**Kick-off: home hand trainer**

We are starting a soft robotic rehabilitation glove for people whose left hand is weak after a stroke. It comes with a light companion glove for the sound right hand, which triggers it, and a charging lead. An online health brand will sell it directly to users at about €200. We plan for 20,000 sets a year and a factory cost of €60 or less.

**Training**
- Curl and straighten all five digits. Each finger needs at least 140° in total over the knuckle and middle joint, and the thumb 120°.
- The user chooses which digits take part.
- A full closing takes no more than 6 s. There are three strength levels.
- Each digit can carry 50 g at its tip, enough for a soft grip ball.
- Closing the sound hand starts the movement.

**Fit**
- One size must serve wrists up to 185 mm round and fingers 17 to 20 mm thick. Poor fit is the main reason for returns in this trade.
- A helper must be able to put it on a clenched hand.

**Size, mass and power**
- No more than 200 g on the hand, and 600 g for the set.
- Anything that stands beside the user fits within 125 x 80 x 50 mm with its leads unplugged.
- It runs for 1.3 hours on a charge, and charges from 5 V through USB-C.

**Safety**
- The force is limited even if the electronics fail.
- One press stops the drive and releases the hand, whatever the controller is doing. A flat battery releases it too.

**Environment**
- Dry rooms at home, on a table or in bed.
- It travels by parcel in a plain carton and must arrive working, with nothing switched on by pressure from the packing. It should also survive a fall from a table.

Processes and suppliers are open. Show me where the cost aim has shaped your choices.

**Design reasoning**

## What a weak finger needs

A 50 g load at a fingertip about 100 mm from the knuckle asks for 0.05 kg x 9.81 x 0.1 m = 0.05 N m. A stiff finger asks for more, so I aim for about three times that. The drive must also straighten the digit, and 200 g on the hand leaves no room there for motors and a battery.

## Five digits from one motor

| Option | At the brief's limits | Result |
|---|---|---|
| Tendons and winches | 0.05 N m at 8 mm from the finger's axis is a 6 N pull that squeezes the joints. Opening needs a second tendon, so ten in all | Too many drives for €60 |
| Air, one pump per digit | Five pumps of 62 g are 310 g, over half the set | Too heavy and dear |
| One pump, an electric valve per digit | Five valves of 0.75 W, held open, raise 4.3 W to 8.05 W. An 8.9 Wh cell then lasts 1.1 h | Misses 1.3 h, and adds cost |
| One pump, a hand stopcock per digit | No current, and the choice of digits is visible | Chosen |

The pump, cell and board stand in a box on the table, and one hose feeds the glove. Two three-way solenoids swap pressure and suction, so the same pump closes and opens the hand.

## Turning a push into a curl

A bellows column stands on the back of each digit, which leaves only straps and bands between the palm and the ball. By itself it would only get longer. Two polyester hem tapes in the edges of the finger's cloth keep their length and take the thrust back, so the column bends the finger. The knit between the tapes stretches lengthwise.

The middle three columns start about 20 mm apart, so folds 17.5 mm across leave about 2 mm between them. With 10 mm roots and a 0.4 mm wall, the mean diameter is 13.35 mm and the effective area 140 mm².

- At the top level of 80 kPa, the thrust is 0.08 x 140 = 11.2 N.
- Over about 15 mm at the knuckle, this gives 0.17 N m. Over about 19 mm at the middle joint, it gives 0.21 N m.
- At -40 kPa, opening has half of that.

The middle joint is the hardest on the folds. From its rest bend of 12° to 90° it needs 1.36 rad x 19 mm = 26 mm from eight folds, or 3.2 mm each. A fold's profile is 8.8 mm long on a 2.6 mm pitch, so it can open to 5.8 mm without being pulled flat. The stretched folds take some of the force. I estimate that 0.14 N m is left, which is still to be tested. So is the folds' life under this repeated stretch.

## Short sections instead of long bellows

One long bellows per digit would have fewer joints, but it would need three lengths and has nowhere to be sewn. Sections of four and five folds build all five columns from two mould forms, with a rigid block between sections to hold the column to the cloth. The price is 58 cemented necks. At 100 kPa each bears 0.1 x 78.5 = 7.9 N on about 73 mm², or 0.11 MPa, so leaks matter more than strength. Every column is leak-tested before it is sewn on.

## A glove that opens for a fist

Closed finger stalls cannot be pushed over clenched fingers. I use two hook-and-loop bands on each digit. They open flat, and the first lies beyond the web. Cuff, palm and wrist close the same way. On a 16 mm finger a band laps by about 22 mm. A 20 mm finger uses about 13 mm of that.

The root blocks push toward the wrist on a suede yoke, or on the thumb panel, while the tapes pull the other way on the panels. The forces close within the cloth.

## Air at the wrist

Four stopcocks stand on a 49 x 27 mm manifold at 13 mm pitch. The fifth sits round the corner on the little finger's side. At 100 kPa the manifold's 2.4 mm front, 21.6 mm across inside, sees about 0.5 x 0.1 x (21.6/2.4)² = 4 MPa.

A plain stopcock would trap the air in a digit that is shut off while inflated, out of the power key's reach. So each barrel has a vent to the room, which the plug's port seal covers while the stopcock is open. A quarter turn carries the seal to the manifold's port, and a branch of the plug's bore joins the digit to the vent. Seen from the plug's axis, the seal reaches 35° to each side and a port 16°. The seal therefore begins to clear the vent at 35 - 16 = 19° and has closed the manifold's port only at 90 - 19 = 71°, so no position between traps the air.

The tubes are silicone. The supply tail loops under the manifold at R6.4, which is my tightest bend, and kinks below R5.5. Two fairleads on the manifold's cover take the hose's pull off the barb.

## Limits that do not rely on software

A pressure sensor ends each closing at 40, 60 or 80 kPa, and each opening at -40 kPa. A mechanical relief valve limits the line to 100 kPa. The power key works a latch that cuts the controller and all drives. A normally open valve then vents the line, as it does when the cell is flat.

## The box and its journey

The pump and the 18650 cell lie side by side, with the valves and air block beyond their ends, which sets a case of 110 x 72 x 45 mm. Ribs stand edgeways behind their ends to take the blow of a fall. The keys end 0.3 mm below the rim, so flat packing cannot press them.

The cell holds 2.4 Ah x 3.7 V = 8.9 Wh. Pump, solenoids and vent valve together draw 2.5 + 1.5 + 0.3 = 4.3 W.

## Pieces and processes at 20,000 sets

| Pieces | Material | Process | What it asks of the shape |
|---|---|---|---|
| Bellows, 29 | Soft PVC | Blow moulding | Seal on the outside, which the mould sizes |
| Collars, caps, root blocks | ABS | Injection moulding | Cored walls, draft, slides for the sewing eyes |
| Manifold, cover, saddle, valve bodies, dials, air block | ABS | Injection moulding | A ridge to weld, round seats to cement |
| Valve plugs, hose plug and joiner | Acetal | Injection moulding | Parting through the axis, pins for the bores |
| Shell, lid, foot rim, keys | ABS | Injection moulding; lid and foot rim painted | Leaning walls, cored posts |
| Port seals | NBR | Transfer moulding | Gate on the flat back |
| Top panel | Polycarbonate | Die cutting | Flat, lamps shine through |
| Panels, yoke, finger strips; companion glove's thumb gusset and palm pad | Cloth, suede, knit | Shaped on lasts | Open edges to trim |
| Cuff, tab; web gusset; companion glove's palm | Neoprene; knit; suede | Die cutting | Flat blanks |
| Bands, wrist strap, companion glove's back and stalls | Fabric | Laser cutting | Sealed edges |
| Board; pads | FR4; foam | Etching and reflow; die or laser cutting | Flat |

Pump, valves, sensor, cell, tubes, O-rings, clips and screws are bought. ABS blocks and PVC necks join with solvent cement. The PVC needs a polymeric plasticiser, which does not creep into the ABS.

The companion glove holds one flat switch in its palm, which is much cheaper than finger sensors.

## Building and mending

1. Sew the glove. Cement and test the columns, then tack them on.
2. Weld the manifold, fit the stopcocks and push on the tubes.
3. Pipe the pump, valves and air block together and lay them in the shell with the cell.
4. Screw the board under the lid, plug in the leads (the cell last) and close the case with four screws from below.

The leads have slack, so the lid lifts clear for service. The hose comes off with a quarter turn, so glove and box can be replaced separately.

## Check against the brief

| Target | Verdict |
|---|---|
| Fingers 140°, thumb 120° | To be tested on hands, above all at the lowest level. The layout allows 160° on the little finger, 180° on the others and 135° on the thumb |
| Straightening | To be tested on stiff hands. At -40 kPa the air gives only 0.08 N m at the knuckle and 0.11 N m at the middle joint, so opening is weaker than closing. If that is too little, the suction must go nearer to the pump's -60 kPa |
| Choice of digits | Met, five stopcocks |
| Closing in 6 s | To be tested. I estimate 3 to 5 s of travel, but full pressure at the top level may take 9 s on a nearly flat cell. That is too long, so the controller ends training at a higher cell voltage. This voltage must be found by test before release, and may cost up to 2.1 - 1.3 = 0.8 h of running time |
| Three levels | Met: 40, 60, 80 kPa |
| 50 g at the tip | Probably missed at the lowest level, and to be tested at all three. 0.05 N m is needed at the knuckle. At 80 kPa an estimated 0.14 N m is left at the middle joint, but at 40 kPa the air pushes with only 5.6 N, and near full curl the folds take about 4 N of it. The 1.6 N x 19 mm = 0.03 N m left is under the 0.05 x 9.81 x 0.07 = 0.034 N m that the load needs there, so the lowest level must be raised or the folds made softer |
| Started by the sound hand | Met, but only as a switch; it does not copy finger positions |
| Wrist 185 mm, fingers 17 to 20 mm | Met: wrists up to 205 mm, and a 20 mm finger still leaves 9 mm of lap |
| Clenched hand | To be tested with helpers |
| 200 g on the hand | To be tested, estimate 165 g |
| 600 g set | To be weighed, estimate 500 g |
| 125 x 80 x 50 mm | Met: 110 x 72 x 45 mm |
| 1.3 h | To be tested: a new cell run flat gives 8.9 / 4.3 = 2.1 h, less what the earlier end of training costs |
| USB-C, 5 V | Planned: the charger takes 5 V at 0.7 A, and the shell has the plug's opening. The board's USB-C socket isn't in the model yet and must be added |
| Force limit | Met: relief valve at 100 kPa, or 0.1 x 140 = 14 N of thrust, and the pump itself draws no more than -60 kPa |
| Release by one press or a flat cell | Met: the line vents for digits in training, and a digit that is shut off vents through its own stopcock. The stopcock's seal has still to be tested, against the line's pressure at the manifold's port and against suction at the vent |
| Parcel and fall | To be tested. Flat packing cannot press the keys, but soft filling might reach them, as they lie only 0.3 mm deep. The board's charger therefore leaves the factory in ship mode, which keeps the cell off the power latch until the charging lead is first plugged in |
| Dry rooms, table or bed | Bed still open: bedding can cover the vents in the box's floor. Its heat must be measured that way, and the vents moved to the walls if it runs hot |
| €60 | Not costed. Bought parts, mouldings and the labour of sewing and cementing must be priced before release. One pump, hand stopcocks, two bellows forms and the palm switch serve it |

I accept two more limits. The last finger joint is not driven, and the box has no protection against water.

design.py (build123d, millimetres) builds the pieces and their assembly, and ends with product, the parts list, where each made piece names the folder of its shop programs. Its other words: bodies: what moves as one, the first standing still; joins: how the copies of a body hold; joints: a tree, each at 0 in the pose drawn; stops: copies that meet at the end of a range; cables: drawn only; order: each copy with the way it comes from, and how far; show: about six seconds of the product at work; beside: lies by the product; slings: cloth or cord fast to two bodies; yearly: how many are made in a year; spec: the ratings, loads, sizes and flows of such a product; turn: leaves its place by turning; drives: what moves each axis; tools: tool points with their payload. Part 1 of 3:

FILE: design.py
"""Soft robotic rehabilitation glove, left hand, with its pump box, mirror glove and charging lead."""

import math
from functools import cache

from build123d import *


# The glove's frame: origin in the middle of the wrist, z toward the fingers, the back of the hand toward -y.
HAND = Pos(-3, -1, 68) * Rot(0, 7, 0)

# Bellows: six blow-moulded sections on each finger and five on the thumb, cemented into the blocks between them
FOLD_PITCH, FOLD_D, FOLD_ROOT_D, CREST_R, VALLEY_R = 2.6, 17.5, 10, 0.75, 0.4
BELLOWS_WALL, NECK_GAP, NECK_L, NECK_TAPER = 0.4, 0.5, 3.2, 5  # the taper in degrees a side
REST_BEND, SKEW = 8, 12  # degrees: the bend between a collar's two sockets, and its slant to the side
BELLOWS = {5: "Bellows", 4: "Short bellows"}  # by their folds

# Blocks, collars, tip caps and root blocks: z along the column, y toward the finger
COLLAR_L, ROOT_L, THUMB_ROOT_L, CAP_BEAD_D, CAP_BEAD_L = 7, 14.5, 8.6, 14, 2.5
CROWN, BELLY, FOOT = 9, 7.4, 10  # from the column's axis
COLLAR_HALF = [(4.8, -CROWN), (8.6, -4.4), (8.6, 4), (6, BELLY)]
ROOT_HALF = [(7.4, -CROWN), (8.6, -7.6), (8.6, 5), (6.8, BELLY)]
RECESS_W, RECESS_L, RECESS_DEPTH, BLOCK_R = 7, 4.8, 0.4, 1
COLLAR_WALL, COLLAR_WEB, STOP_BORE, LEAD_IN = 1.1, 1, 8.2, 0.3
SOCKET_Z, POCKET_R, POCKET_TO = (COLLAR_L + NECK_GAP) / 2, FOLD_ROOT_D / 2 + COLLAR_WALL + 0.1, 4.5
KEEL_T, EYE_D, EYE_Y, EYE_PITCH = 2, 1.2, 8.1, 2.8  # each block is sewn on like a shank button
TOE_W, TOE_L, TOE_T, TOE_Z = 11, 5.5, 1.5, COLLAR_L / 2 - 1
TACK_D, TACK_L, TACK_X = 1.8, 7, 7.4
ROOT_BARB_Y, ROOT_WEB, WINDOW_W = -2.4, -0.8, 6
DRAFT = 1  # degrees
GLUE_PLAY = 0.15  # of a cemented round seat

# Barbs and tubes. The glove's tube kinks under R 5.5 and the hose under R 6.5, at full suction.
TUBE_D, TUBE_BORE, LINK_BORE, HOSE_D, HOSE_BORE = 5, 2.5, 3, 6, 3
BARB_RIDGE, BARB_SHANK, BARB_TIP = 1.2, 0.8, 0.4  # across, over the tube's bore
BARB_L, BARB_PITCH, AIR_BORE = 4.5, 3.5, 1.4  # tubes that may get pulled have two ridges on each barb
LONG_BARB_L = BARB_L + BARB_PITCH

# Digits. root: the root block's socket; turn: the column's lean, pitch and roll; twist: the root block's further roll; folds: those of each section;
# joints: the knuckle and the middle joint, counted in sections from the root; loops: the middles of its two loops, likewise, the first of them beyond the web;
# drift: the finger's place beside the column at the knuckle and under the tip cap; roll: that of its strips against the column; tip: the fingertip;
# swing: the travel of each joint; rest: how far each is bent as drawn. The last finger joint lies beyond the tip cap and is not driven.
FINGER = dict(skew=SKEW, folds=(5, 5, 5, 5, 4, 4), strips=("Knuckle strip", "Tip strip"), joints=(2.5, 4.95), loops=(4.1, 6.15), drift=(0.5, -2), roll=0, swing=(90, 90), rest=(20, 12))
DIGITS = {
    "little": dict(FINGER, root=(-37.5, -17.5, 34), turn=(-15.5, -3, -8.5), twist=-22, drift=(-2.5, -3), tip=(-55.5, 62, 155.5),
                   folds=(5, 4, 4, 4, 4, 4), strips=("Short knuckle strip", "Short strip"), swing=(80, 80)),
    "ring": dict(FINGER, root=(-21, -33.5, 41), turn=(-9, 2, -7), twist=-6, tip=(-26, 34.5, 181)),
    "middle": dict(FINGER, root=(-1.5, -38, 42), turn=(-4, 3, -3.5), twist=-1, tip=(-2, 35.5, 192.5)),
    "index": dict(FINGER, root=(18, -35.5, 40), turn=(3.5, 3.5, 3.5), twist=1, tip=(22, 29, 185)),
    "thumb": dict(skew=-SKEW, root=(46.5, -13, 31.5), turn=(35.5, 6.5, 54), twist=7, drift=(5, 4), roll=-33, tip=(62, 10.5, 130),
                  folds=(4, 4, 4, 4, 4), strips=("Thumb knuckle strip", "Thumb strip"), joints=(2.55, 4.2), loops=(3.4, 5), swing=(55, 80), rest=(8, 8)),
}

# Cloth
CLOTH, SINK = 1.5, 0.3  # a stitch draws a block this far into the cloth
STRIP_W, STRIP_FROM, STRIP_PAST, STRIP_FLARE = 21, 1.65, 0.35, 14  # the strips begin so many sections from the root, with a radius that much wider, and end so many past the last loop's middle
STRIP_EDGES = (6, 1, 3)  # their edges' height over the finger's axis: at the root, at the seam on the first loop, and at the tip
FINGER_R, LOOP_R, LOOP_T, LOOP_W, THUMB_LOOP_W, LOOP_LAP = 8.1, 7.95, 1, 12, 10, (30, 172)  # the loops are drawn tight, and lap between these angles
LOOP_RAMP_R, DRAPE_R = 3, LOOP_R + LOOP_T - SINK
FINGER_Y = FOOT + CLOTH + DRAPE_R - SINK
HEM_D, HEM_FROM, SEAM_GAP, LAYER_GAP = 1.2, 1, 0.8, 0.15  # the hem tapes begin so many sections from the root
SNUG = 0.1  # the panels stretch onto the hand
PANEL_FROM, PANEL_TO, PANEL_BACK, SEAM_X = 10, 78, 1, 34
THUMB_PANEL = Pos(0, -13, 78) * Rot(-30, 0, 0)  # its upper edge
GUSSET = Pos(31, -15, 78) * Rot(0, 0, 33) * Rot(70, 0, 0)  # between index and thumb: x across, y toward the fingers, z outward
GUSSET_EDGE, GUSSET_R = [(23.5, 14), (18.5, 4), (8, 4.5), (10.5, 29)], 5  # its free edge, from the thumb to the index finger
GUSSET_OUTLINE = [(0, -4, 0), (16.5, -6.5, 0), (21, 4, 0), *[(*p, GUSSET_R * (0 < k < 3)) for k, p in enumerate(GUSSET_EDGE)], (8.5, 29, 0), (1.5, 7.5, 0)]  # x, y, corner radius
PALM_STRAP_FROM, PALM_STRAP_W, PALM_STRAP_TO, PALM_TAB_FROM, PALM_TAB_TO = 44, 20, 24, -26, 44  # the tab laps the strap by 50 and the thumb panel by 10
YOKE = Pos(0, -3.5, 36) * Rot(0, 0, -23) * Rot(12, 0, 0) * Rot(0, -4, 0)
YOKE_FROM, YOKE_TO = -20, 21
WRIST_R, CUFF_T, CUFF_FROM, CUFF_SEAM, CUFF_GRIP = 27.6, 3, -12, 45, 0.5
CUFF_R = WRIST_R + CUFF_T - SNUG
TAB_FROM, TAB_TO, TAB_ANGLE, TAB_START = -11, 5, 120, 14  # it laps 50 past the cuff's opening
STRAP_FROM, STRAP_W = 6.5, 16
STRAP_END, STRAP_INNER_END = (41.3, -24), 65  # the outer end, and the angle to the inner one, which it laps by 68
STRAP_CORNERS = [(-35, -15.5, 5.5), (-23.5, -37, 7), (11.5, -33, 11), (39, -15, 6.5)]  # x, y, inner radius

# Display hand: the forearm's rings (z, x of the centre, radius), then the hand's outlines
ARM_RINGS = [(-74, 11.5, 30.8), (-52, 7.6, 28.6), (-30, 3.4, 27.2), (-8, 0, 27)]
WRIST_RINGS = (-14, -2, 10)
HAND_ROWS = [
    (22, [(-27.5, 10.5), (-28.5, -0.5), (-23, -11), (-18, -19.5), (-9.5, -23), (0, -25.5), (8.5, -24), (19, -21), (26.5, -13), (31.5, -2), (28.5, 10), (20.5, 19), (11, 23.5), (0, 24.5), (-11, 23.5), (-20.5, 18)]),
    (34, [(-33.5, 7.5), (-32.5, -3), (-25.5, -11.5), (-18.5, -19.5), (-9.5, -22.5), (-0.5, -24.5), (8, -23), (17, -22), (28.5, -15), (37.5, -5), (34.5, 9.5), (25, 19.5), (12.5, 22.5), (0, 21.5), (-13, 22.5), (-26, 18)]),
    (46, [(-41.5, 5.5), (-36, -3.5), (-26.5, -9.5), (-20, -19.5), (-10.5, -23.5), (-1.5, -25.5), (8, -24), (16, -22.5), (32, -15), (45, -7), (44, 8), (31, 20), (15, 20.5), (0, 18), (-16.5, 21), (-33, 19.5)]),
    (58, [(-49, 7), (-42, -2.5), (-29, -5.5), (-24, -19.5), (-12, -23.5), (-2, -26.5), (8.5, -25), (17.5, -24), (36, -12), (54.5, -5), (53, 8), (35, 18), (17, 15), (0, 12), (-20, 18), (-39, 21.5)]),
    (70, [(-54, 8.5), (-44, 2.5), (-31.5, -0.5), (-27, -18), (-13, -20), (-2.5, -25), (10.5, -21.5), (22.5, -21.5), (40.5, -7), (59, -4), (58, 8), (38, 12), (19, 7), (0, 4), (-22, 13), (-43, 21.5)]),
    (82, [(-56, 9.5), (-47, 4), (-33, 1.5), (-27.5, -15.5), (-13, -16.5), (-1, -21.5), (12, -19), (23.5, -19), (42, -8), (61, -4.5), (59, 8), (39, 5), (21, -3), (1, -7), (-24, 2.5), (-44, 19.5)]),
]
WEB = [(4, -7, 2), (17, -7, 2), (22, 12, 2), (26.5, 30, 1.5), (23.5, 31.5, 1.5), (20.5, 23, 2), (17, 26, 2), (16.5, 42, 1.5), (12, 39, 2), (5, 12, 2)]
WEB_AT, WEB_T = GUSSET * Pos(0, 0, -3.6) * Rot(5, 0, 0), 4.5  # between thumb and index
PALM_TO, BALL_R, BALL_PLAY = 78.5, 7.7, 0.45  # the fingers' ball joints
TIP_R = {"little": 4.6, "ring": 5.2, "middle": 5.6, "index": 5.6, "thumb": 5.2}

# Manifold and stopcocks: z along the tubes, y into the wrist, origin in the middle of the manifold's top face
MANIFOLD = HAND * Pos(-6, -41, -6.5)
MANIFOLD_W, MANIFOLD_H, MANIFOLD_R, MANIFOLD_FRONT, MANIFOLD_BACK = 49, 27, 7, -6, 7.5
MANIFOLD_WALL, COVER_T, WELD_RIDGE = 2.4, 2.5, 0.3
ROOM_CORNER_R, ROOM_FLOOR_R = 1.6, MANIFOLD_WALL / 2  # inside the manifold
BEAD_INSET, BEAD_W, BEAD_H = 1.5, 1.4, 0.5
FEED_X, SUPPLY_X, PORTS_Y = -12, 15, -2.5
VALVE_PITCH, VALVE_Z, BARREL_D, BARREL_FRONT, BARREL_BACK, STEM_D, STEM_L = 13, 4.6, 8.6, -7.1, 5, 3.7, 3
VALVE_FOOT_W, VALVE_FOOT_L = 5.8, 9.6
PLUG_D, PLUG_PLAY, SEAL_Y, SEAL_ROOT, SEAL_W, SEAL_CORD = 4.8, 0.2, 3.2, 2.63, 1.9, 1.5
PORT_SEAL_D, PORT_SEAL_T, PORT_SEAL_X, PORT_POCKET = 2.9, 1.6, 1.25, 3.3
CLIP_D, CLIP_Y = 3.2, BARREL_BACK + 0.15
DIAL_D, DIAL_T, DIAL_RIM, DIAL_SEAT, TONGUE_W, TONGUE_L, TONGUE_T = 11, 1.2, 1.6, 1, 5, 12.5, 3
LEVER_HUB, LEVER_TIP, LEVER_L, LEVER_T, LUG_W = 5.6, 3.6, 9.5, 2.4, 2
DIAL_FACE = BARREL_FRONT - DIAL_T
SIDE_VALVE = HAND * Pos(-36.8, -16.3, -5) * Rot(0, 0, -52)
SADDLE_T, SADDLE_FROM, SADDLE_TO, SADDLE_ARC, SHELF_T = 1.8, -12, 6, (-168, -56), 2.4
STITCH_D, STITCH_X, STITCH_Z = 1.4, (-20, -15, -10, 5, 10), (-3, 3)
TAIL_Y, TAIL_X, TAIL_R, TAIL_Z = MANIFOLD_BACK + TUBE_D / 2, 1.5, 17, -25.4  # the supply tail's bow behind the manifold
FAIRLEAD_W, FAIRLEAD_L, FAIRLEAD_BORE, HORN_T = 7.6, 3, 4.6, 1.2
JOINER_RIBS, JOINER_PITCH, JOINER_D = 5, 2.2, 6.4
JOINER_TOP, JOINER_WAY = (-35.7, -25.2, 22.5), (-0.49, 0.51, -0.72)

# Pump box: origin on the table under its middle
BOX = Pos(-208.5, -50, 0)
BOX_L, BOX_W, BOX_H, BOX_R, BOX_LEAN = 110, 72, 45, 19, 4
WALL, PORT_WALL, FLOOR_T, PORT_WALL_FROM = 2.8, 2, 2.5, (-32, 16)  # the rear wall is thinner, so that the plugs reach their sockets
FLOOR_R = FLOOR_T / 2  # inside, where the floor and the ledge over the foot rim meet the wall
RIM_W, RIM_LIP, FOOT_RIM_H, FOOT_RIM_W, BOX_CLEAR = 2.5, 0.5, 2.4, 1.5, 1
PANEL_T, DECK_Z, DECK_T, DECK_DROP = 1.5, 42, 1.4, 1.5  # the deck reaches so far into the shell
FLOOR_Z, CEILING_Z = BOX_CLEAR + FLOOR_T, DECK_Z - DECK_DROP
KEY_X, KEY_PITCH, KEY_D, KEY_TOP = 38, 16, 10, BOX_H - 0.3  # under the rim, so that nothing flat presses them
KEY_TRAVEL, KEY_PLAY, SCREW_L = 0.25, 0.5, 9.5
KEYS = [(KEY_X, k * KEY_PITCH) for k in (-1, 0, 1)]
CASE_SCREWS = [(x, y) for x in (-41.5, 41.5) for y in (-26, 26)]
SEAT_Z, SEAT_T, BOSS_D, PILOT_D = 7, 2, 5, 1.75
FEET, FOOT_H = [(x, y) for x in (-43.5, 43.5) for y in (-18.5, 18.5)], 2  # outside the keys
VENTS, VENT_L, VENT_W = [(x, -8) for x in range(-16, 5, 4)], 22, 1.6
PUMP_AT, MOTOR_D, MOTOR_L, HEAD_D, HEAD_L, PORT_L = (-45, -10, 17.5), 24.4, 31, 27, 25, 6
PORT_Y, PORT_Z, PORT_D = 4, 6.2, LINK_BORE + BARB_SHANK
FOAM_T, FOAM_X, FOAM_L, PUMP_RIBS = 2, -38, 19, (-35, -22)
CELL_AT, CELL_D, CELL_L, CELL_RIBS = (-45, 13.7, 13.7), 18.6, 68, (-33, 12)
CELL_PAD_X, CELL_TAPE_X, RIB_T, END_PLAY = -40, -5, 1.2, 0.5
SOLENOID_X, SOLENOID_W, SOLENOID_H, COIL_L, SOLENOID_HEAD = 32, 12, 11.4, 16, 8
BLOCK_Y, BLOCK_D, BLOCK_BORE, SOCKET_D, SOCKET_BORE, SOCKET_L = 20.2, 7.4, 4, 9.4, 6, 8.9
BLOCK_TOP, PEG_L, PLUG_Y, PLUG_NOSE, GRIP_D, GRIP_L = 27.7, 4, 25, 9.6, 8.6, 10
PLUG_SEAL_Y, BAYONET_Y, BAYONET_L, BAYONET_W, BAYONET_D = 2.2, 4.8, 1.6, 2, 9.6
SOCKET_FLOOR, DETENT_H, DETENT_R = 3.3, 0.3, 1.2
CUSHION_D, CUSHION_BORE, CUSHION_T = SOCKET_BORE - 0.2, 2.5, 2
VENT_X, VENT_SIZE, VENT_NOZZLE_D, VENT_NOZZLE_L = 7.3, (9.5, 18, 10), 3, 3.5  # the vent valve, from the air block's axis
SENSOR_X, SENSOR_Z, SENSOR_T, SENSOR_W, SENSOR_NOZZLE = -5, 5, 3, 8, 3  # the pressure sensor, from the air block's middle
SWITCH_W, SWITCH_H, SWITCH_TOP = 6, 3.5, 5
BOARD_Z, BOARD_T, BOARD_EDGE, BOARD_HOLE = 32.8, 1.6, 32.4, 2.4
BOARD_OUTLINE = [(-30, -2), (20, -2), (20, -21), (49.5, -21), (49.5, 21), (36, 21), (36, BOARD_EDGE), (-30, BOARD_EDGE)]
BOARD_SCREWS = [(45.5, -8), (45.5, 8), (-15.5, 28.5), (10.5, 28.5)]
MIRROR_PORT_X, MIRROR_SOCKET_Y, CHARGE_PORT_X = -2.5, 32.2, 20
LAMPS = [(27, y) for y in (-6, -2, 2, 6)]
LEAD_SOCKETS = {"cell": (-23.5, 22, -90, 3), "pump": (-23.5, 5, -90, 2), "vent": (-7, 4.5, 0, 2), "outlet": (3, 4.5, 0, 2), "inlet": (13, 4.5, 0, 2), "sensor": (26, -14.5, 0, 4)}  # x, y, turn, poles

# Mirror glove, for the right hand, back up: origin in the middle of its cuff, y toward the fingers. It lies flat, without creases
# Its back, stalls and thumb gusset are of elastane knit, which stretches by 80%. Unstretched it is 180 round the hand, 46 round a finger and 70 round the thumb.
MIRROR = Pos(-204.5, 45.5, 0) * Rot(0, 0, -14.5)
MIRROR_W, MIRROR_L, MIRROR_H, LINING = 86, 98, 13, 1
SUEDE_T, SUEDE_LAP, SUEDE_W = 2, 4, MIRROR_W - MIRROR_H  # the palm, and its seams over the back's edges
STALL_W, STALL_H, STALL_PITCH, STALL_L, LITTLE_STALL_L, STALL_LAP = 20.6, 9, 20.7, 27, 26, 6
THUMB_STALL_W, THUMB_STALL_H, THUMB_STALL_L, THUMB_STALL_RISE = 35, 4.5, 43, 4  # the stall is folded over the back, and springs up by so many degrees
THUMB_X, THUMB_Y, THUMB_HOLE_L = -26, 32, 38  # the thumb leaves at the glove's side, by an opening 140 round through palm and back
PALM_PAD_Y, PALM_PAD_W, PALM_PAD_L, PALM_PAD_H = 76, 60, 28, 3.4  # inside the palm, where the fingertips close on it
COIL, COIL_R, COIL_TURNS = Pos(-282, 42, 0), 25, 5  # its lead

# Charging lead
LEAD = Pos(-110, -3, 0) * Rot(0, 0, 61)
LEAD_D, RELIEF_L = 3, 6
USB_SHELLS = {"A": (12, 4.5, 0.4, 12), "C": (8.25, 2.4, 1.15, 6.65)}  # USB-A and USB-C: width, height, corner, length
USB_GRIPS = {"A": (15, 7.4, 16), "C": (11, 6.4, 14)}


# ---------------------------------------------------------------- frames

def kink(skew=SKEW):
    """The slant of a block's socket."""
    return Rot(0, 0, -skew) * Rot(-REST_BEND / 2, 0, 0) * Rot(0, 0, skew)


@cache
def column(digit):
    """The frames of a digit's blocks, from the root block to the tip cap, and those of the sections between them."""
    d, to_socket = DIGITS[digit], Pos(0, 0, SOCKET_Z)
    lean, tilt, roll = d["turn"]
    blocks, sections = [HAND * Pos(*d["root"]) * Rot(0, lean, 0) * Rot(tilt, 0, 0) * Rot(0, 0, roll)], []
    for k, folds in enumerate(d["folds"], 1):
        half = Pos(0, 0, (folds * FOLD_PITCH + NECK_GAP) / 2)
        sections.append(blocks[-1] * to_socket * kink(d["skew"] if sections else SKEW - d["twist"]) * half)
        blocks.append(sections[-1] * half * kink(d["skew"] if k < len(d["folds"]) else SKEW) * to_socket)
    return blocks, sections


def stations(digit):
    return column(digit)[0]


def spot(frame, x, y, z):
    return (frame * Pos(x, y, z)).position


def way(frame, x, y, z):
    return (spot(frame, x, y, z) - frame.position).normalized()


def facing(origin, along, across):
    """A frame with z along one direction and x as near as it can be to another."""
    along = along.normalized()
    return Plane(origin, x_dir=across - along * across.dot(along), z_dir=along).location


def block_frame(digit, k):
    return stations(digit)[k] * Rot(0, 0, 0 if k else DIGITS[digit]["twist"])


def along_column(digit, s, x, y):
    """A point beside a column, s sections from its root, on an arc from block to block."""
    frames = stations(digit)
    k = min(int(s), len(frames) - 2)
    a, b = (spot(f, x, y, 0) for f in frames[k : k + 2])
    t, turn = s - k, way(frames[k + 1], 0, 0, 1) - way(frames[k], 0, 0, 1)
    return a + (b - a) * t - turn * ((b - a).length * t * (1 - t) / 2)


def finger_frame(digit, s):
    """In the middle of the finger, with z along it and y toward the palm."""
    d, last = DIGITS[digit], len(stations(digit)) - 1
    drift = d["drift"][0] + (d["drift"][1] - d["drift"][0]) * (s - d["joints"][0]) / (last - d["joints"][0])
    before, here, after = (along_column(digit, s + step, drift, math.sqrt(FINGER_Y**2 - drift**2)) for step in (-0.2, 0, 0.2))
    return facing(here, after - before, way(stations(digit)[min(round(s), last)], 1, 0, 0)) * Rot(0, 0, d["roll"])


def joint_frame(digit, n):
    return finger_frame(digit, DIGITS[digit]["joints"][n])


def loop_frame(digit, n):
    return finger_frame(digit, DIGITS[digit]["loops"][n])


def joint_axis(digit, n=0):
    """The fingers close side by side. The thumb closes about the line across its two hems."""
    return way(joint_frame(digit, n) if digit == "thumb" else HAND, -1, 0, 0)


def both_sides(half):
    return half + [(-x, y) for x, y in half[::-1]]


def turned(profile, axis=Axis.Z):
    """A solid of revolution from (radius, height) corners; about Y the height runs along y."""
    with BuildPart() as part:
        with BuildSketch(Plane.XZ if axis == Axis.Z else Plane.XY):
            Polygon(*profile, align=None)
        revolve(axis=axis)
    return part.part


def brick(x0, x1, y0, y1, z0, z1):
    return Solid.make_box(x1 - x0, y1 - y0, z1 - z0, Plane((x0, y0, z0)))


def rod(a, b, d):
    a, b = Vector(a), Vector(b)
    return Solid.make_cylinder(d / 2, (b - a).length, Plane(a, z_dir=b - a))


def air_way(a, b, d=AIR_BORE):
    """A bore that is d across at a, and opens toward b with the draft of its core pin."""
    a, b = Vector(a), Vector(b)
    return Solid.make_cone(d / 2, d / 2 + (b - a).length * 0.01, (b - a).length, Plane(a, z_dir=b - a))


def barb(root, along, bore=TUBE_BORE, ridges=1):
    r, shank, tip = ((bore + over) / 2 for over in (BARB_RIDGE, BARB_SHANK, BARB_TIP))
    ends = [BARB_L + k * BARB_PITCH for k in range(ridges)]
    profile = [(0, -1), (shank, -1), *[p for end in ends for p in ((shank, end - 2.6), (r, end - 2.2))], (tip, ends[-1]), (0, ends[-1])]
    return Plane(root, z_dir=along).location * turned(profile)


# ---------------------------------------------------------------- bellows columns

@cache
def folded(folds, inset):
    """A section's outer form, or one inset from it: round crests and valleys with straight flanks between them."""
    crest, valley = Vector(FOLD_D / 2 - CREST_R, 0), Vector(FOLD_ROOT_D / 2 + VALLEY_R, FOLD_PITCH / 2)
    slant = math.atan2((valley - crest).Y, (valley - crest).X) - math.acos((CREST_R + VALLEY_R) / (valley - crest).length)
    out, half = Vector(math.cos(slant), math.sin(slant)), folds * FOLD_PITCH / 2
    (r0, z0), (r1, z1) = ((p.X, p.Y) for p in (crest + out * (CREST_R - inset), valley - out * (VALLEY_R + inset)))
    neck = FOLD_ROOT_D / 2 - inset
    with BuildPart() as part:
        with BuildSketch(Plane.XZ):
            with BuildLine():
                middles = [(k + 0.5) * FOLD_PITCH - half for k in range(folds)]
                for z in middles:
                    Line((r1, z - z1), (r0, z - z0))
                    ThreePointArc((r0, z - z0), (FOLD_D / 2 - inset, z), (r0, z + z0))
                    Line((r0, z + z0), (r1, z + z1))
                for z in middles[1:]:
                    ThreePointArc((r1, z - FOLD_PITCH + z1), (neck, z - FOLD_PITCH / 2), (r1, z - z1))
                for side in (-1, 1):
                    TangentArc((neck, side * half), (r1, side * (middles[-1] + z1)), tangent=(0, -side))
                Polyline((neck, half), (0, half), (0, -half), (neck, -half))
            make_face()
        revolve(axis=Axis.Z)
    return part.part


def neck(play=0, length=NECK_L):
    """A taper from the end of a section's folds, at z = 0."""
    r = (FOLD_ROOT_D + play) / 2
    return Solid.make_cone(r, r - length * math.tan(math.radians(NECK_TAPER)), length)


def bellows_form(folds, inset, length=NECK_L):
    """The outside of a section with necks of that length, or its inside."""
    with BuildPart() as part:
        add(folded(folds, inset))
        add([Rot(turn, 0, 0) * Pos(0, 0, folds * FOLD_PITCH / 2) * neck(-2 * inset, length) for turn in (0, 180)])
    return part.part


def make_bellows(folds):
    """A straight section. Its necks are cut square and cemented by their outsides, which the mould sizes; their bores fit nothing.
    It is drawn with the folds' mean wall: the crests come out thinner, and the necks thicker, with a bore of 5.5 or more"""
    with BuildPart() as part:
        add(bellows_form(folds, 0))
        add(bellows_form(folds, BELLOWS_WALL), mode=Mode.SUBTRACT)
    return part.part


def crown_recess():
    with BuildPart() as part:
        with BuildSketch(Plane.XZ.offset(CROWN + 0.1)):
            Rectangle(RECESS_W, RECESS_L)
        extrude(amount=RECESS_DEPTH + 0.1, dir=(0, 1, 0), taper=45)
    return part.part


def eyes(z=0, reach=KEEL_T):
    """Two holes across a keel, open to the needle from both sides."""
    return [rod((-reach, EYE_Y, z + side * EYE_PITCH / 2), (reach, EYE_Y, z + side * EYE_PITCH / 2), EYE_D) for side in (-1, 1)]


def pocket(half, face, floor):
    """Cores a block round its socket, from a face down to its web"""
    with BuildPart() as part:
        with BuildSketch(Plane.XY.offset(face)):
            Polygon(*both_sides(half), align=None)
            offset(amount=-COLLAR_WALL, kind=Kind.INTERSECTION)
            Circle(POCKET_R, mode=Mode.SUBTRACT)
            with Locations((0, POCKET_TO)):
                Rectangle(2 * FOLD_D, FOLD_D, align=(Align.CENTER, Align.MIN), mode=Mode.SUBTRACT)
            with Locations((0, RECESS_DEPTH + COLLAR_WALL - CROWN)):
                Rectangle(2 * FOLD_D, FOLD_D, align=(Align.CENTER, Align.MAX), mode=Mode.SUBTRACT)
        extrude(amount=abs(floor - face), dir=(0, 0, floor - face), taper=DRAFT / 2)
    return part.part


def socket(side, floor):
    """In a block's upper (1) or lower (-1) face: a lead-in, the slanted taper that a neck is solvent-cemented into, and a bore past the shoulder that stops it"""
    face, r = side * COLLAR_L / 2, FOLD_ROOT_D / 2 + LEAD_IN
    mouth = Pos(0, 0, side * SOCKET_Z) * (kink() * Rot(180, 0, 0) if side > 0 else kink().inverse())
    with BuildPart() as part:
        add(mouth * Pos(0, 0, -NECK_GAP / 2) * neck(GLUE_PLAY))
        add(turned([(0, face), (r, face), (r - 2 * LEAD_IN, face - side * 2 * LEAD_IN), (0, face - side * 2 * LEAD_IN)]))
        add(air_way((0, 0, floor), (0, 0, face), STOP_BORE))
    return part.part


def make_collar():
    """Couples two sections, and is sewn to the cloth by its keel. On the thumb it stands upside down, so that its bend slants the other way."""
    with BuildPart() as part:
        with BuildSketch() as outline:
            Polygon(*both_sides(COLLAR_HALF), align=None)
            fillet(outline.vertices(), BLOCK_R)
        extrude(amount=COLLAR_L / 2, both=True, taper=DRAFT)
        with BuildSketch():
            with Locations((0, FOOT)):
                Rectangle(KEEL_T, FOOT - BELLY + 0.3, align=(Align.CENTER, Align.MAX))
        extrude(amount=COLLAR_L / 2, both=True, taper=DRAFT)
        for side in (-1, 1):
            add([pocket(COLLAR_HALF, side * COLLAR_L / 2, side * COLLAR_WEB / 2), socket(side, 0)], mode=Mode.SUBTRACT)
        add([crown_recess(), *eyes()], mode=Mode.SUBTRACT)
    return part.part


def make_tip_cap():
    """Its toe bears on the finger's loop, so that the column's thrust cannot roll it over."""
    top = COLLAR_L / 2
    with BuildPart() as part:
        with BuildSketch(Plane.XY.offset(-top)):
            Polygon(*both_sides(COLLAR_HALF), align=None)
        extrude(amount=COLLAR_L, taper=DRAFT)
        with BuildSketch(Plane.XY.offset(top)):
            with Locations((0, -1)):
                Circle(CAP_BEAD_D / 2)
        extrude(amount=CAP_BEAD_L, taper=DRAFT)
        fillet(part.edges().group_by(Axis.Z)[-1], 1.6)
        with BuildSketch(Plane.XY.offset(TOE_Z)):
            with Locations((0, BELLY - (top + TOE_Z) * math.tan(math.radians(DRAFT)))):
                Rectangle(FOLD_D, FOOT, align=(Align.CENTER, Align.MIN))
        extrude(amount=top + TOE_Z, dir=(0, 0, -1), taper=-DRAFT / 2, mode=Mode.SUBTRACT)  # under the toe, belly and keel are drafted toward the mouth
        with BuildSketch(Plane.XY.offset(TOE_Z)):
            with Locations((0, FOOT)):
                Rectangle(KEEL_T, FOOT - BELLY + 0.3, align=(Align.CENTER, Align.MAX))
        extrude(amount=top + TOE_Z, dir=(0, 0, -1), taper=DRAFT / 2)
        with BuildSketch(Plane.XY.offset(TOE_Z)):
            with Locations((0, FOOT)):
                Rectangle(TOE_W, TOE_T, align=(Align.CENTER, Align.MAX))
                Rectangle(KEEL_T, FOOT - BELLY + 0.8, align=(Align.CENTER, Align.MAX))
        extrude(amount=top + TOE_L - TOE_Z, taper=DRAFT / 2)
        fillet(part.edges().filter_by(lambda e: abs(e.center().X) > TOE_W / 2 - 0.2).group_by(Axis.Z)[-1], 2)
        add([pocket(COLLAR_HALF, -top, top - COLLAR_WALL), socket(-1, top + CAP_BEAD_L - COLLAR_WALL)], mode=Mode.SUBTRACT)
        add([crown_recess(), *eyes(-0.4)], mode=Mode.SUBTRACT)
    return part.part


def barb_window(side, reach=FOOT):
    """Lets a slide in to form one half of a root block's barb."""
    with BuildPart() as part:
        with BuildSketch(Plane.YZ):
            with Locations((ROOT_BARB_Y, ROOT_WEB)):
                Rectangle(WINDOW_W, BARB_L, align=(Align.CENTER, Align.MAX))
        extrude(amount=reach, dir=(side, 0, 0), taper=-DRAFT)
    return part.part


def make_root_block(half=ROOT_HALF, length=ROOT_L):
    """Closes a column at the wrist. Its barb stands inside its hood, which leaves the tube room for a wide bend"""
    top, bottom = COLLAR_L / 2, COLLAR_L / 2 - length
    with BuildPart() as part:
        with BuildSketch(Plane.XY.offset(top)):
            Polygon(*both_sides(half), align=None)
        extrude(amount=length, dir=(0, 0, -1), taper=DRAFT / 2)
        fillet(part.edges().group_by(Axis.Z)[0], 0.6)
        with BuildSketch(Plane.XY.offset(top)):
            with Locations((0, FOOT)):
                Rectangle(KEEL_T, FOOT - BELLY + 0.5, align=(Align.CENTER, Align.MAX))
        extrude(amount=length - 0.8, dir=(0, 0, -1), taper=DRAFT / 2)
        with BuildSketch(Plane.XY.offset(bottom)):
            Polygon(*both_sides(half), align=None)
            offset(amount=-COLLAR_WALL - 0.2, kind=Kind.INTERSECTION)
        extrude(amount=ROOT_WEB - bottom, dir=(0, 0, 1), taper=DRAFT / 2, mode=Mode.SUBTRACT)
        add([barb_window(side) for side in (-1, 1)], mode=Mode.SUBTRACT)
        add(barb((0, ROOT_BARB_Y, ROOT_WEB), (0, 0, -1)))
        add([pocket(half, top, ROOT_WEB + COLLAR_WALL), socket(1, ROOT_WEB + COLLAR_WEB)], mode=Mode.SUBTRACT)
        add([air_way((0, ROOT_BARB_Y, ROOT_WEB - BARB_L), (0, ROOT_BARB_Y, top)), *eyes()], mode=Mode.SUBTRACT)
    return part.part


def make_thumb_root():
    return make_root_block(COLLAR_HALF, THUMB_ROOT_L)


# ---------------------------------------------------------------- cloth

def strip_span(digit, n):
    """Where a strip begins and ends, in sections from the root."""
    d = DIGITS[digit]
    return (d["loops"][0], d["loops"][1] + STRIP_PAST) if n else (STRIP_FROM, d["loops"][0])


def drape(digit, s):
    """The centre and the inner radius of the cloth over a finger. It hugs the finger from the first loop on, and flattens over the knuckle, where the hand is solid."""
    start, end = strip_span(digit, 0)
    flare = STRIP_FLARE * (max(end - s, 0) / (end - start)) ** 4
    return finger_frame(digit, s) * Pos(0, flare, 0), DRAPE_R + flare


@cache
def strip_lie(digit, n):
    """A strip's frame, in the plane of its edges and at its lower end, and its length."""
    a, b = (spot(finger_frame(digit, s), 0, -height, 0) for s, height in zip(strip_span(digit, n), STRIP_EDGES[n:]))
    return facing(a, b - a, way(loop_frame(digit, 0), 1, 0, 0)), round((b - a).length, 1)


def strip_last(digit, n, layers=0):
    """The form under a strip, in the strip's frame."""
    start, end = strip_span(digit, n)
    rings = [drape(digit, start - 0.15 + (end - start + 0.4) * k / 6) for k in range(7)]
    return Solid.make_loft([Wire.make_circle(r + layers * CLOTH, Plane(strip_lie(digit, n)[0].inverse() * at * Rot(0, 0, 90))) for at, r in rings])


def make_strip(digit, n):
    """The back of a finger: knit that stretches along the finger only, bound on both edges with a hem tape that does not. A digit's two strips meet on its first loop."""
    with BuildPart() as part:
        add(brick(-STRIP_W / 2, STRIP_W / 2, -FAR, 0, 0, strip_lie(digit, n)[1]))
        add(strip_last(digit, n, 1), mode=Mode.INTERSECT)
        add(strip_last(digit, n), mode=Mode.SUBTRACT)
    return part.part


def hem_point(digit, s, side):
    """On the outside of a strip's edge."""
    frame, (ring, r) = strip_lie(digit, int(s > DIGITS[digit]["loops"][0]))[0], drape(digit, s)
    centre, r = (frame.inverse() * ring).position, r + CLOTH - HEM_D / 4
    x = min(STRIP_W / 2 - HEM_D / 4 - side * centre.X, math.sqrt(r**2 - centre.Y**2))
    return spot(ring, side * x, -math.sqrt(r**2 - x**2), 0)


def band_runs(corners):
    """The straight runs of a band that is led anticlockwise round corners (x, y, inner radius): (start, end, outward direction, radius of the bend that follows)."""
    runs = []
    for (x0, y0, r0), (x1, y1, r1) in zip(corners, corners[1:]):
        angle = math.atan2(y1 - y0, x1 - x0) - math.acos((r0 - r1) / math.hypot(x1 - x0, y1 - y0))
        out = Vector(math.cos(angle), math.sin(angle))
        runs.append((Vector(x0, y0) + out * r0, Vector(x1, y1) + out * r1, out, r1))
    return runs


def make_band(corners, thick, z0, wide):
    runs = band_runs(corners)
    with BuildPart() as part:
        with BuildSketch(Plane.XY.offset(z0)):
            with BuildLine():
                for lift in (0, thick):
                    for start, end, out, _ in runs:
                        Line(start + out * lift, end + out * lift)
                    for (start, end, out, _), (next_start, _, next_out, _) in zip(runs, runs[1:]):
                        TangentArc(end + out * lift, next_start + next_out * lift, tangent=end - start)
                Line(runs[0][0], runs[0][0] + runs[0][2] * thick)
                Line(runs[-1][1], runs[-1][1] + runs[-1][2] * thick)
            make_face()
        extrude(amount=wide, dir=(0, 0, 1))
    return part.part


def loop_band(wide):
    """It laps on the palm's side, clear of the strip."""
    step, (first, last) = LOOP_T + LAYER_GAP, (Rot(0, 0, angle) for angle in LOOP_LAP)
    start, ramp, end = spot(first, LOOP_R, -1.2, 0), spot(first, LOOP_R + step - LOOP_RAMP_R + 0.05, -0.8, 0), spot(last, LOOP_R + step, 1.5, 0)
    return [(start.X, start.Y, 0), (0, 0, LOOP_R), (ramp.X, ramp.Y, LOOP_RAMP_R), (0, 0, LOOP_R + step), (end.X, end.Y, 0)], LOOP_T, -wide / 2, wide


def make_sleeve(wide=LOOP_W):
    """A finger loop of stretch hook-and-loop tape, sewn under the strip. It opens flat, and closes on fingers from 15 to 23 across"""
    return make_band(*loop_band(wide))


def make_short_sleeve():
    return make_sleeve(THUMB_LOOP_W)


@cache
def skin(lift=0.0):
    """Wrist and hand as one smooth body, lift above the skin."""
    count = len(HAND_ROWS[0][1])
    turns = [math.radians(157.5 + 360 * k / count) for k in range(count)]
    grid = [[Vector(WRIST_R * math.cos(t), WRIST_R * math.sin(t), z) for t in turns] for z in WRIST_RINGS]
    grid += [[Vector(x, y, z) for x, y in points] for z, points in HAND_ROWS]
    wires = []
    for j, row in enumerate(grid):
        below, above, points = grid[max(j - 1, 0)], grid[min(j + 1, len(grid) - 1)], []
        for k, p in enumerate(row):
            normal = (row[(k + 1) % count] - row[k - 1]).cross(above[k] - below[k]).normalized()
            level = Vector(normal.X, normal.Y, 0)
            points.append(p + level * (lift / level.length**2))
        wires.append(Wire([Edge.make_spline(points, periodic=True, parameters=list(range(count + 1)))]))
    return Solid.make_loft(wires)


FAR = 100
PANELS = {  # frame in the glove, the box that trims it there, the side it is shaped from, its layer
    "back": (Pos(), (-FAR, SEAM_X, -FAR, PANEL_BACK, PANEL_FROM, PANEL_TO), "-Y", 0),
    "thumb": (THUMB_PANEL, (SEAM_X, FAR, -FAR, FAR, -FAR, 0), "+X", 0),
    "palm": (Pos(), (-FAR, PALM_STRAP_TO, PANEL_BACK, FAR, PALM_STRAP_FROM, PALM_STRAP_FROM + PALM_STRAP_W), "+Y", 0),
    "tab": (Pos(), (PALM_TAB_FROM, PALM_TAB_TO, PANEL_BACK, FAR, PALM_STRAP_FROM, PALM_STRAP_FROM + PALM_STRAP_W), "+Y", 1),
    "yoke": (YOKE, (-FAR, FAR, -FAR, 0, YOKE_FROM, YOKE_TO), "-Y", 1),
}


def panel_last(name, layers=0):
    """The form under a panel, in the panel's frame."""
    frame, _, _, layer = PANELS[name]
    return frame.inverse() * skin((layer + layers) * CLOTH - SNUG)


def make_panel(name):
    with BuildPart() as part:
        add(brick(*PANELS[name][1]))
        add(panel_last(name, 1), mode=Mode.INTERSECT)
        add(panel_last(name), mode=Mode.SUBTRACT)
    return part.solids().sort_by(SortBy.VOLUME)[-1]


def make_back_panel():
    return make_panel("back")


def make_thumb_panel():
    return make_panel("thumb")


def make_palm_strap():
    return make_panel("palm")


def make_palm_tab():
    """Sewn to the thumb panel, and faced with hook tape, which grips the palm strap's loop face"""
    return make_panel("tab")


def make_yoke():
    return make_panel("yoke")


def rounded_outline(corners):
    """From corners (x, y, radius)."""
    with BuildSketch() as outline:
        Polygon(*[corner[:2] for corner in corners], align=None)
        for x, y, radius in corners:
            if radius:
                fillet(outline.vertices().sort_by_distance((x, y))[0], radius)
    return outline.sketch


def make_web_gusset():
    """Rounds the glove's edge between index and thumb."""
    with BuildPart() as part:
        extrude(rounded_outline(GUSSET_OUTLINE), amount=CLOTH, dir=(0, 0, 1))
    return part.part


def make_ring(radius, z0, z1, angle):
    with BuildPart() as part:
        with BuildSketch(Plane.XZ):
            Polygon((radius, z0), (radius + CUFF_T, z0), (radius + CUFF_T, z1), (radius, z1), align=None)
        revolve(axis=Axis.Z, revolution_arc=angle)
    return part.part


CUFF = (WRIST_R - SNUG, CUFF_FROM, PANEL_FROM, 358)
CUFF_TAB = (WRIST_R - SNUG + CUFF_T, TAB_FROM, TAB_TO, TAB_ANGLE)


def make_cuff():
    return make_ring(*CUFF)


def make_cuff_tab():
    """Bridges the cuff's opening."""
    return make_ring(*CUFF_TAB)


def strap_band():
    step, (x, y, r), inner = CLOTH + LAYER_GAP, STRAP_CORNERS[-1], spot(Rot(0, 0, STRAP_INNER_END), CUFF_R, 2, 0)
    over = [(x, y, r + step), (0.3 * step, 0.4 * step, CUFF_R + step / 2)]
    return [(*STRAP_END, 0), *over, *STRAP_CORNERS, (0, 0, CUFF_R), (inner.X, inner.Y, 0)], CLOTH, STRAP_FROM, STRAP_W


def make_wrist_strap():
    """Double-faced hook-and-loop webbing round the cuff and the five tubes. It closes on wrists up to 205 round."""
    return make_band(*strap_band())


# ---------------------------------------------------------------- display hand, a prop with jointed fingers

def ball(at, r):
    return Solid.make_sphere(r, Plane(at))


def make_hand():
    inside = HAND.inverse()
    with BuildPart() as part:
        for z, x, r in ARM_RINGS:
            with BuildSketch(Plane.XY.offset(z)):
                with Locations((x, 0)):
                    Circle(r)
        loft()
        add([skin() - brick(-FAR, FAR, -FAR, FAR, -FAR, PANEL_FROM), rod((0, 0, CUFF_FROM), (0, 0, PANEL_FROM), 2 * (WRIST_R + CUFF_GRIP))])
        add([brick(-FAR, SEAM_X, -FAR, FAR, PALM_TO, FAR), THUMB_PANEL * brick(SEAM_X, FAR, -FAR, FAR, 0.5, FAR), inside * brick(-FAR, FAR, -FAR, FAR, -FAR, 0)], mode=Mode.SUBTRACT)
        add(thumb_web())
        for digit in DIGITS:
            at = inside * joint_frame(digit, 0)
            if digit != "thumb":
                add(rod(spot(at, 0, 0, -13), spot(at, 0, 0, -4), 2 * BALL_R - 1) - brick(-FAR, FAR, -FAR, FAR, -FAR, PANEL_TO + 0.2))
            add(at * ball((0, 0, 0), BALL_R + BALL_PLAY), mode=Mode.SUBTRACT)
            add(inside * finger_room(digit), mode=Mode.SUBTRACT)
        add([inside * loop_room(digit, share) for digit in DIGITS if digit != "thumb" for share in (0.55, 1)], mode=Mode.SUBTRACT)
    return part.solids().sort_by(SortBy.VOLUME)[-1]


def finger_room(digit):
    """The fan that a finger sweeps about its knuckle."""
    d, at = DIGITS[digit], joint_frame(digit, 0)
    with BuildPart() as part:
        with BuildSketch(Plane(facing(at.position, joint_axis(digit), loop_frame(digit, 0).position - at.position))):
            Polygon((0, 0), *[tuple(spot(Rot(0, 0, share * d["swing"][0] - d["rest"][0]), 30, 0, 0))[:2] for share in (0, 0.5, 1)], align=None)
            offset(amount=BALL_R - 0.3)
        extrude(amount=BALL_R + 1, both=True)
    return part.part


def loop_room(digit, share):
    """The hand's hollow for a finger's first loop, at that share of the knuckle's swing"""
    d, at = DIGITS[digit], loop_frame(digit, 0)
    room = rod(spot(at, 0, 0, -LOOP_W / 2 - 1), spot(at, 0, 0, LOOP_W / 2 + 1), 2 * (LOOP_R + 2 * LOOP_T + 1))
    return room.rotate(Axis(joint_frame(digit, 0).position, joint_axis(digit)), share * d["swing"][0] - d["rest"][0])


def thumb_web():
    with BuildPart() as part:
        extrude(rounded_outline(WEB), amount=WEB_T, dir=(0, 0, -1))
        fillet(part.faces().sort_by(Axis.Z)[-1].edges(), 1.2)
    return WEB_AT * part.part - Pos(SEAM_X - 0.5, 0, PALM_TO) * Rot(0, 5, 0) * brick(-FAR, 0, -FAR, FAR, 0, FAR)  # clear of the index column


def shank(*rings):
    return Solid.make_loft([Wire.make_circle(r, Plane(at)) for at, r in rings], ruled=True)


def bone(digit, n):
    """A ball, and the shank that runs from it through a loop."""
    loop, half = joint_frame(digit, n).inverse() * loop_frame(digit, n), (THUMB_LOOP_W if digit == "thumb" else LOOP_W) / 2
    with BuildPart() as part:
        Sphere(BALL_R)
        add(shank((Pos(0, 0, 3), BALL_R - 1), (loop * Pos(0, 0, -half), FINGER_R), (loop * Pos(0, 0, half), FINGER_R)))
    return part.part, loop * Pos(0, 0, half)


def make_phalanx(digit):
    """It ends in the middle joint's socket."""
    body, end = bone(digit, 0)
    socket = joint_frame(digit, 0).inverse() * joint_frame(digit, 1)
    with BuildPart() as part:
        add([body, shank((end, FINGER_R), (socket * Pos(0, 0, -5), BALL_R - 0.7))])
        add(ball(socket.position, BALL_R + BALL_PLAY), mode=Mode.SUBTRACT)
    return part.part


def make_fingertip(digit):
    (body, end), r = bone(digit, 1), TIP_R[digit]
    tip = spot(joint_frame(digit, 1).inverse() * HAND, *DIGITS[digit]["tip"])
    along, across = (tip - end.position).normalized(), way(end, 1, 0, 0)
    dome = facing(tip - along * r, along, across)
    middle = facing(end.position + (dome.position - end.position) * 0.4, along + way(end, 0, 0, 1), across)
    rings = [(end, FINGER_R), (middle, 0.55 * FINGER_R + 0.45 * r), (dome, r)]
    with BuildPart() as part:
        add(body)
        add(Solid.make_loft([Wire.make_circle(radius, Plane(at)) for at, radius in rings]))
        add(Solid.make_sphere(r, Plane(dome), angle1=0))
        with BuildSketch(Plane(dome * Pos(0, 0.35 - r, -0.55 * r) * Rot(82, 0, 0))):
            SlotOverall(2 * r, 1.3 * r, rotation=90)
        extrude(amount=3, mode=Mode.SUBTRACT)  # the nail
    return part.part


# ---------------------------------------------------------------- manifold, stopcocks and tubes

VALVE_X = [(k - 1.5) * VALVE_PITCH for k in range(4)]
VALVES = dict(zip(DIGITS, [SIDE_VALVE, *(MANIFOLD * Pos(x, 0, VALVE_Z) for x in VALVE_X)]))
COVER_Y = MANIFOLD_BACK - COVER_T

def manifold_face(inset, y, top_inset=None, top_r=None):
    with BuildSketch(Plane.XZ.offset(-y)) as face:
        top = inset if top_inset is None else top_inset
        with Locations((0, -top)):
            Rectangle(MANIFOLD_W - 2 * inset, MANIFOLD_H - inset - top, align=(Align.CENTER, Align.MAX))
        fillet(face.vertices().group_by(Axis.Y)[0], MANIFOLD_R - inset)
        fillet(face.vertices().group_by(Axis.Y)[-1], top_r or max(2.5 - inset, 0.5))
    return face.sketch


def manifold_room():
    """The air space, rounded in all its corners"""
    with BuildPart() as part:
        extrude(manifold_face(MANIFOLD_WALL, COVER_Y, 3, ROOM_CORNER_R), amount=COVER_Y - MANIFOLD_FRONT - MANIFOLD_WALL, dir=(0, -1, 0), taper=DRAFT)
        fillet(part.faces().sort_by(Axis.Y)[0].edges(), ROOM_FLOOR_R)
    return part.part


def make_manifold():
    with BuildPart() as part:
        extrude(manifold_face(0, COVER_Y), amount=COVER_Y - MANIFOLD_FRONT, dir=(0, -1, 0), taper=DRAFT)
        fillet(part.edges().group_by(Axis.Y)[0], 0.8)
        extrude(manifold_face(BEAD_INSET, MANIFOLD_FRONT) - manifold_face(BEAD_INSET + BEAD_W, MANIFOLD_FRONT), amount=BEAD_H, dir=(0, -1, 0))
        add([barb((x, PORTS_Y, -MANIFOLD_H), (0, 0, -1), ridges=2) for x in (FEED_X, SUPPLY_X)])
        add(manifold_room(), mode=Mode.SUBTRACT)
        add([rod((x, PORTS_Y, -MANIFOLD_H + 4), (x, PORTS_Y, -FAR), AIR_BORE) for x in (FEED_X, SUPPLY_X)], mode=Mode.SUBTRACT)
        add([rod((x, 0, 1), (x, 0, -5), STEM_D + GLUE_PLAY) for x in VALVE_X], mode=Mode.SUBTRACT)
    return part.part


def fairlead_bores(end=TAIL_Z):
    return [rod((TAIL_X + side * TAIL_R, TAIL_Y, TAIL_Z + FAIRLEAD_L), (TAIL_X + side * TAIL_R, TAIL_Y, end), FAIRLEAD_BORE) for side in (-1, 1)]


def make_manifold_cover():
    """Two fairleads on its back grip the supply tail and lead it over a horn, which keeps the hose's pull off the barb"""
    face = COVER_Y + WELD_RIDGE
    with BuildPart() as part:
        extrude(manifold_face(0, face), amount=COVER_T - WELD_RIDGE, dir=(0, 1, 0), taper=DRAFT)
        lip = manifold_face(MANIFOLD_WALL + 0.15, face, 3.15, ROOM_CORNER_R - 0.15) - manifold_face(MANIFOLD_WALL + 1.25, face, 4.25)
        extrude(lip, amount=1.8, dir=(0, -1, 0))  # locates the cover for welding
        extrude(manifold_face(0.4, face) - manifold_face(1.3, face), amount=WELD_RIDGE, dir=(0, -1, 0), taper=30)  # the ridge that the weld melts
        with BuildSketch(Plane.XZ.offset(-MANIFOLD_BACK)):
            with Locations((TAIL_X, TAIL_Z)):
                Circle(TAIL_R - TUBE_D / 2)
                Circle(TAIL_R - TUBE_D / 2 - HORN_T, mode=Mode.SUBTRACT)
                Rectangle(FAR, FAR, align=(Align.CENTER, Align.MAX), mode=Mode.SUBTRACT)
        extrude(amount=TUBE_D - 0.5, dir=(0, 1, 0), taper=DRAFT)
        with BuildSketch(Plane.XZ.offset(-MANIFOLD_BACK)):
            with Locations(*[(TAIL_X + side * TAIL_R, TAIL_Z + FAIRLEAD_L / 2) for side in (-1, 1)]):
                Rectangle(FAIRLEAD_W, FAIRLEAD_L)
        extrude(amount=TUBE_D + HORN_T, dir=(0, 1, 0), taper=DRAFT)
        add(fairlead_bores(), mode=Mode.SUBTRACT)
    return part.part


def stitch_holes(reach=FAR):
    return [rod((x, 0, z), (x, -reach, z), STITCH_D) for x in STITCH_X for z in STITCH_Z]


def make_saddle():
    """Sewn round the cuff. The manifold is cemented to its flat, and the little finger's stopcock to its shelf"""
    (first, last), seat, back = SADDLE_ARC, HAND.inverse() * SIDE_VALVE, spot(HAND.inverse() * MANIFOLD, 0, MANIFOLD_BACK, 0)
    ends = [spot(Rot(0, 0, angle), CUFF_R, 0, 0) for angle in (first + 3, last - 3)]
    corners = [ends[0], spot(seat, -4.5, -4.8, 0), spot(seat, 4.5, -4.8, 0), back - Vector(MANIFOLD_W / 2 - 2.5, 0, 0), back + Vector(MANIFOLD_W / 2 - 2.5, 0, 0), ends[1]]
    with BuildPart() as part:
        with BuildSketch(Plane.XY.offset(SADDLE_FROM)):
            Polygon(*[(p.X, p.Y) for p in corners], align=None)
        extrude(amount=SHELF_T, dir=(0, 0, 1))
        with BuildSketch(Plane.XY.offset(SADDLE_FROM)):
            with Locations((back.X, back.Y)):
                Rectangle(MANIFOLD_W - 5, SADDLE_T, align=(Align.CENTER, Align.MIN))
        extrude(amount=back.Z - SADDLE_FROM, dir=(0, 0, 1), taper=DRAFT / 2)
        with BuildSketch(Plane.XZ.rotated((0, 0, first))):
            Polygon((CUFF_R, SADDLE_FROM), (CUFF_R + SADDLE_T + 0.2, SADDLE_FROM), (CUFF_R + SADDLE_T, SADDLE_TO), (CUFF_R, SADDLE_TO), align=None)
        revolve(axis=Axis.Z, revolution_arc=last - first)
        add(Pos(0, 0, SADDLE_FROM) * Solid.make_cone(CUFF_R, CUFF_R + 0.2, SADDLE_TO - SADDLE_FROM), mode=Mode.SUBTRACT)
        add([rod(spot(seat, 0, 0, 0), spot(seat, 0, 0, -10), STEM_D + GLUE_PLAY), *stitch_holes()], mode=Mode.SUBTRACT)
    return part.part


def barrel_flat(play=0):
    """The flat on the barrel's nose that clocks the dial."""
    return brick(-BARREL_D, BARREL_D, BARREL_FRONT - 1, BARREL_FRONT + DIAL_SEAT, BARREL_D / 2 - 0.5 + play, BARREL_D)


def barrel_bore():
    r = (PLUG_D + PLUG_PLAY) / 2
    return turned([(0, BARREL_FRONT), (r + 0.4, BARREL_FRONT), (r, BARREL_FRONT + 0.7), (r, BARREL_BACK), (0, BARREL_BACK)], Axis.Y)


def make_valve_body():
    with BuildPart() as part:
        add(rod((0, BARREL_FRONT, 0), (0, BARREL_BACK, 0), BARREL_D))
        Cylinder(2.6, 2 * VALVE_Z)
        add(brick(-VALVE_FOOT_W / 2, VALVE_FOOT_W / 2, BARREL_BACK - VALVE_FOOT_L, BARREL_BACK, -VALVE_Z, 0))  # cemented to its seat, it takes the push on the lever off the stem
        add(rod((0, 0, 0), (0, 0, -VALVE_Z - STEM_L), STEM_D))
        add([barb((0, 0, VALVE_Z), (0, 0, 1)), barb((0, 0, -VALVE_Z - STEM_L), (0, 0, -1), ridges=2)])  # the lower barb passes through the stem's seat
        add([barrel_bore(), barrel_flat(), rod((0, 0, -FAR), (0, 0, FAR), AIR_BORE)], mode=Mode.SUBTRACT)
        add(rod((-PORT_SEAL_X, 0, 0), (-FAR, 0, 0), AIR_BORE), mode=Mode.SUBTRACT)  # the vent, which the port seal covers while the stopcock is open
    return part.part


def make_valve_dial():
    """Caps the barrel. Its rim stops the lever at open and shut, and its tongue lies over the strap."""
    back = BARREL_FRONT + DIAL_SEAT
    with BuildPart() as part:
        with BuildSketch(Plane.XZ.offset(-back)):
            Circle(DIAL_D / 2)
        extrude(amount=DIAL_SEAT + DIAL_T + DIAL_RIM)
        fillet(part.edges().group_by(Axis.Y)[0], 0.6)
        with BuildPart() as tongue:
            with BuildSketch(Plane.XZ.offset(-back)):
                RectangleRounded(TONGUE_W, TONGUE_L, 1.6, align=(Align.CENTER, Align.MIN))
            extrude(amount=TONGUE_T)
            fillet(tongue.edges().group_by(Axis.Y)[0], 0.7)
        add(rod((0, DIAL_FACE, 0), (0, DIAL_FACE - 2, 0), 6.8), mode=Mode.SUBTRACT)
        add(brick(-LUG_W / 2 - 0.03, DIAL_D, DIAL_FACE - 2, DIAL_FACE, -DIAL_D, LUG_W / 2 + 0.03), mode=Mode.SUBTRACT)
        add(rod((0, BARREL_FRONT, 0), (0, back, 0), BARREL_D + GLUE_PLAY) - barrel_flat(GLUE_PLAY / 2), mode=Mode.SUBTRACT)
        add(rod((0, back, 0), (0, DIAL_FACE, 0), PLUG_D + 0.6), mode=Mode.SUBTRACT)
    return part.part


def make_valve_plug():
    """Two O-rings seal it to the room. A quarter turn brings the seal in its flank from the vent to the manifold's port, and vents the digit."""
    r, face, under = PLUG_D / 2, DIAL_FACE - 0.1, DIAL_FACE - DIAL_RIM - 0.2
    profile = [(0, under - 1), (2.2, under - 1), (2.2, under), (3.1, under), (3.1, face), (r, face)]
    for y in (-SEAL_Y, SEAL_Y):
        profile += [(r, y - SEAL_W / 2), (SEAL_ROOT / 2, y - SEAL_W / 2), (SEAL_ROOT / 2, y + SEAL_W / 2), (r, y + SEAL_W / 2)]
    groove = CLIP_Y - 0.1
    profile += [(r, groove), (CLIP_D / 2, groove), (CLIP_D / 2, groove + 0.75), (2.2, groove + 0.75), (2.2, groove + 1.5), (1.8, groove + 1.9), (0, groove + 1.9)]
    with BuildPart() as part:
        with BuildSketch(Plane.XZ.offset(-under)):
            with Locations((0, LEVER_TIP / 2 - LEVER_L)):
                Circle(LEVER_TIP / 2)
            Circle(LEVER_HUB / 2)
            slant = math.asin((LEVER_HUB - LEVER_TIP) / (2 * LEVER_L - LEVER_TIP))
            flank = [(d / 2 * math.cos(slant), z - d / 2 * math.sin(slant)) for d, z in ((LEVER_TIP, LEVER_TIP / 2 - LEVER_L), (LEVER_HUB, 0))]
            Polygon(*both_sides(flank), align=None)
        extrude(amount=LEVER_T)
        fillet(part.edges().group_by(Axis.Y)[0], 1)
        add(turned(profile, Axis.Y))
        add(brick(-LUG_W / 2, LUG_W / 2, under - 0.5, face, -DIAL_D / 2, 0))
        add(brick(-PLUG_D, -PORT_SEAL_X, *[side * PORT_POCKET / 2 for side in (-1, 1)] * 2), mode=Mode.SUBTRACT)
        Cylinder(AIR_BORE / 2, 2 * PLUG_D, mode=Mode.SUBTRACT)
        add(rod((0, 0, 0), (PLUG_D, 0, 0), AIR_BORE - 0.2), mode=Mode.SUBTRACT)  # the branch that joins a shut digit to the vent
        add(brick(-PLUG_D, PLUG_D, under + 0.2, -SEAL_Y - 2.2, -0.6, 0.6), mode=Mode.SUBTRACT)  # cores the hub inside the dial
    return part.part


def make_port_seal():
    """A domed button, which the barrel squeezes by a fifth"""
    with BuildPart() as part:
        with Locations((0, 0, -PORT_SEAL_X)):
            Sphere(PORT_SEAL_X + PORT_SEAL_T)
        Cylinder(PORT_SEAL_D / 2, 2 * PORT_SEAL_T, align=(Align.CENTER, Align.CENTER, Align.MIN), mode=Mode.INTERSECT)
    return part.part


JOINER_L = JOINER_RIBS * JOINER_PITCH
JOINER = facing(Vector(JOINER_TOP), Vector(JOINER_WAY), Vector(1, 0, 0))
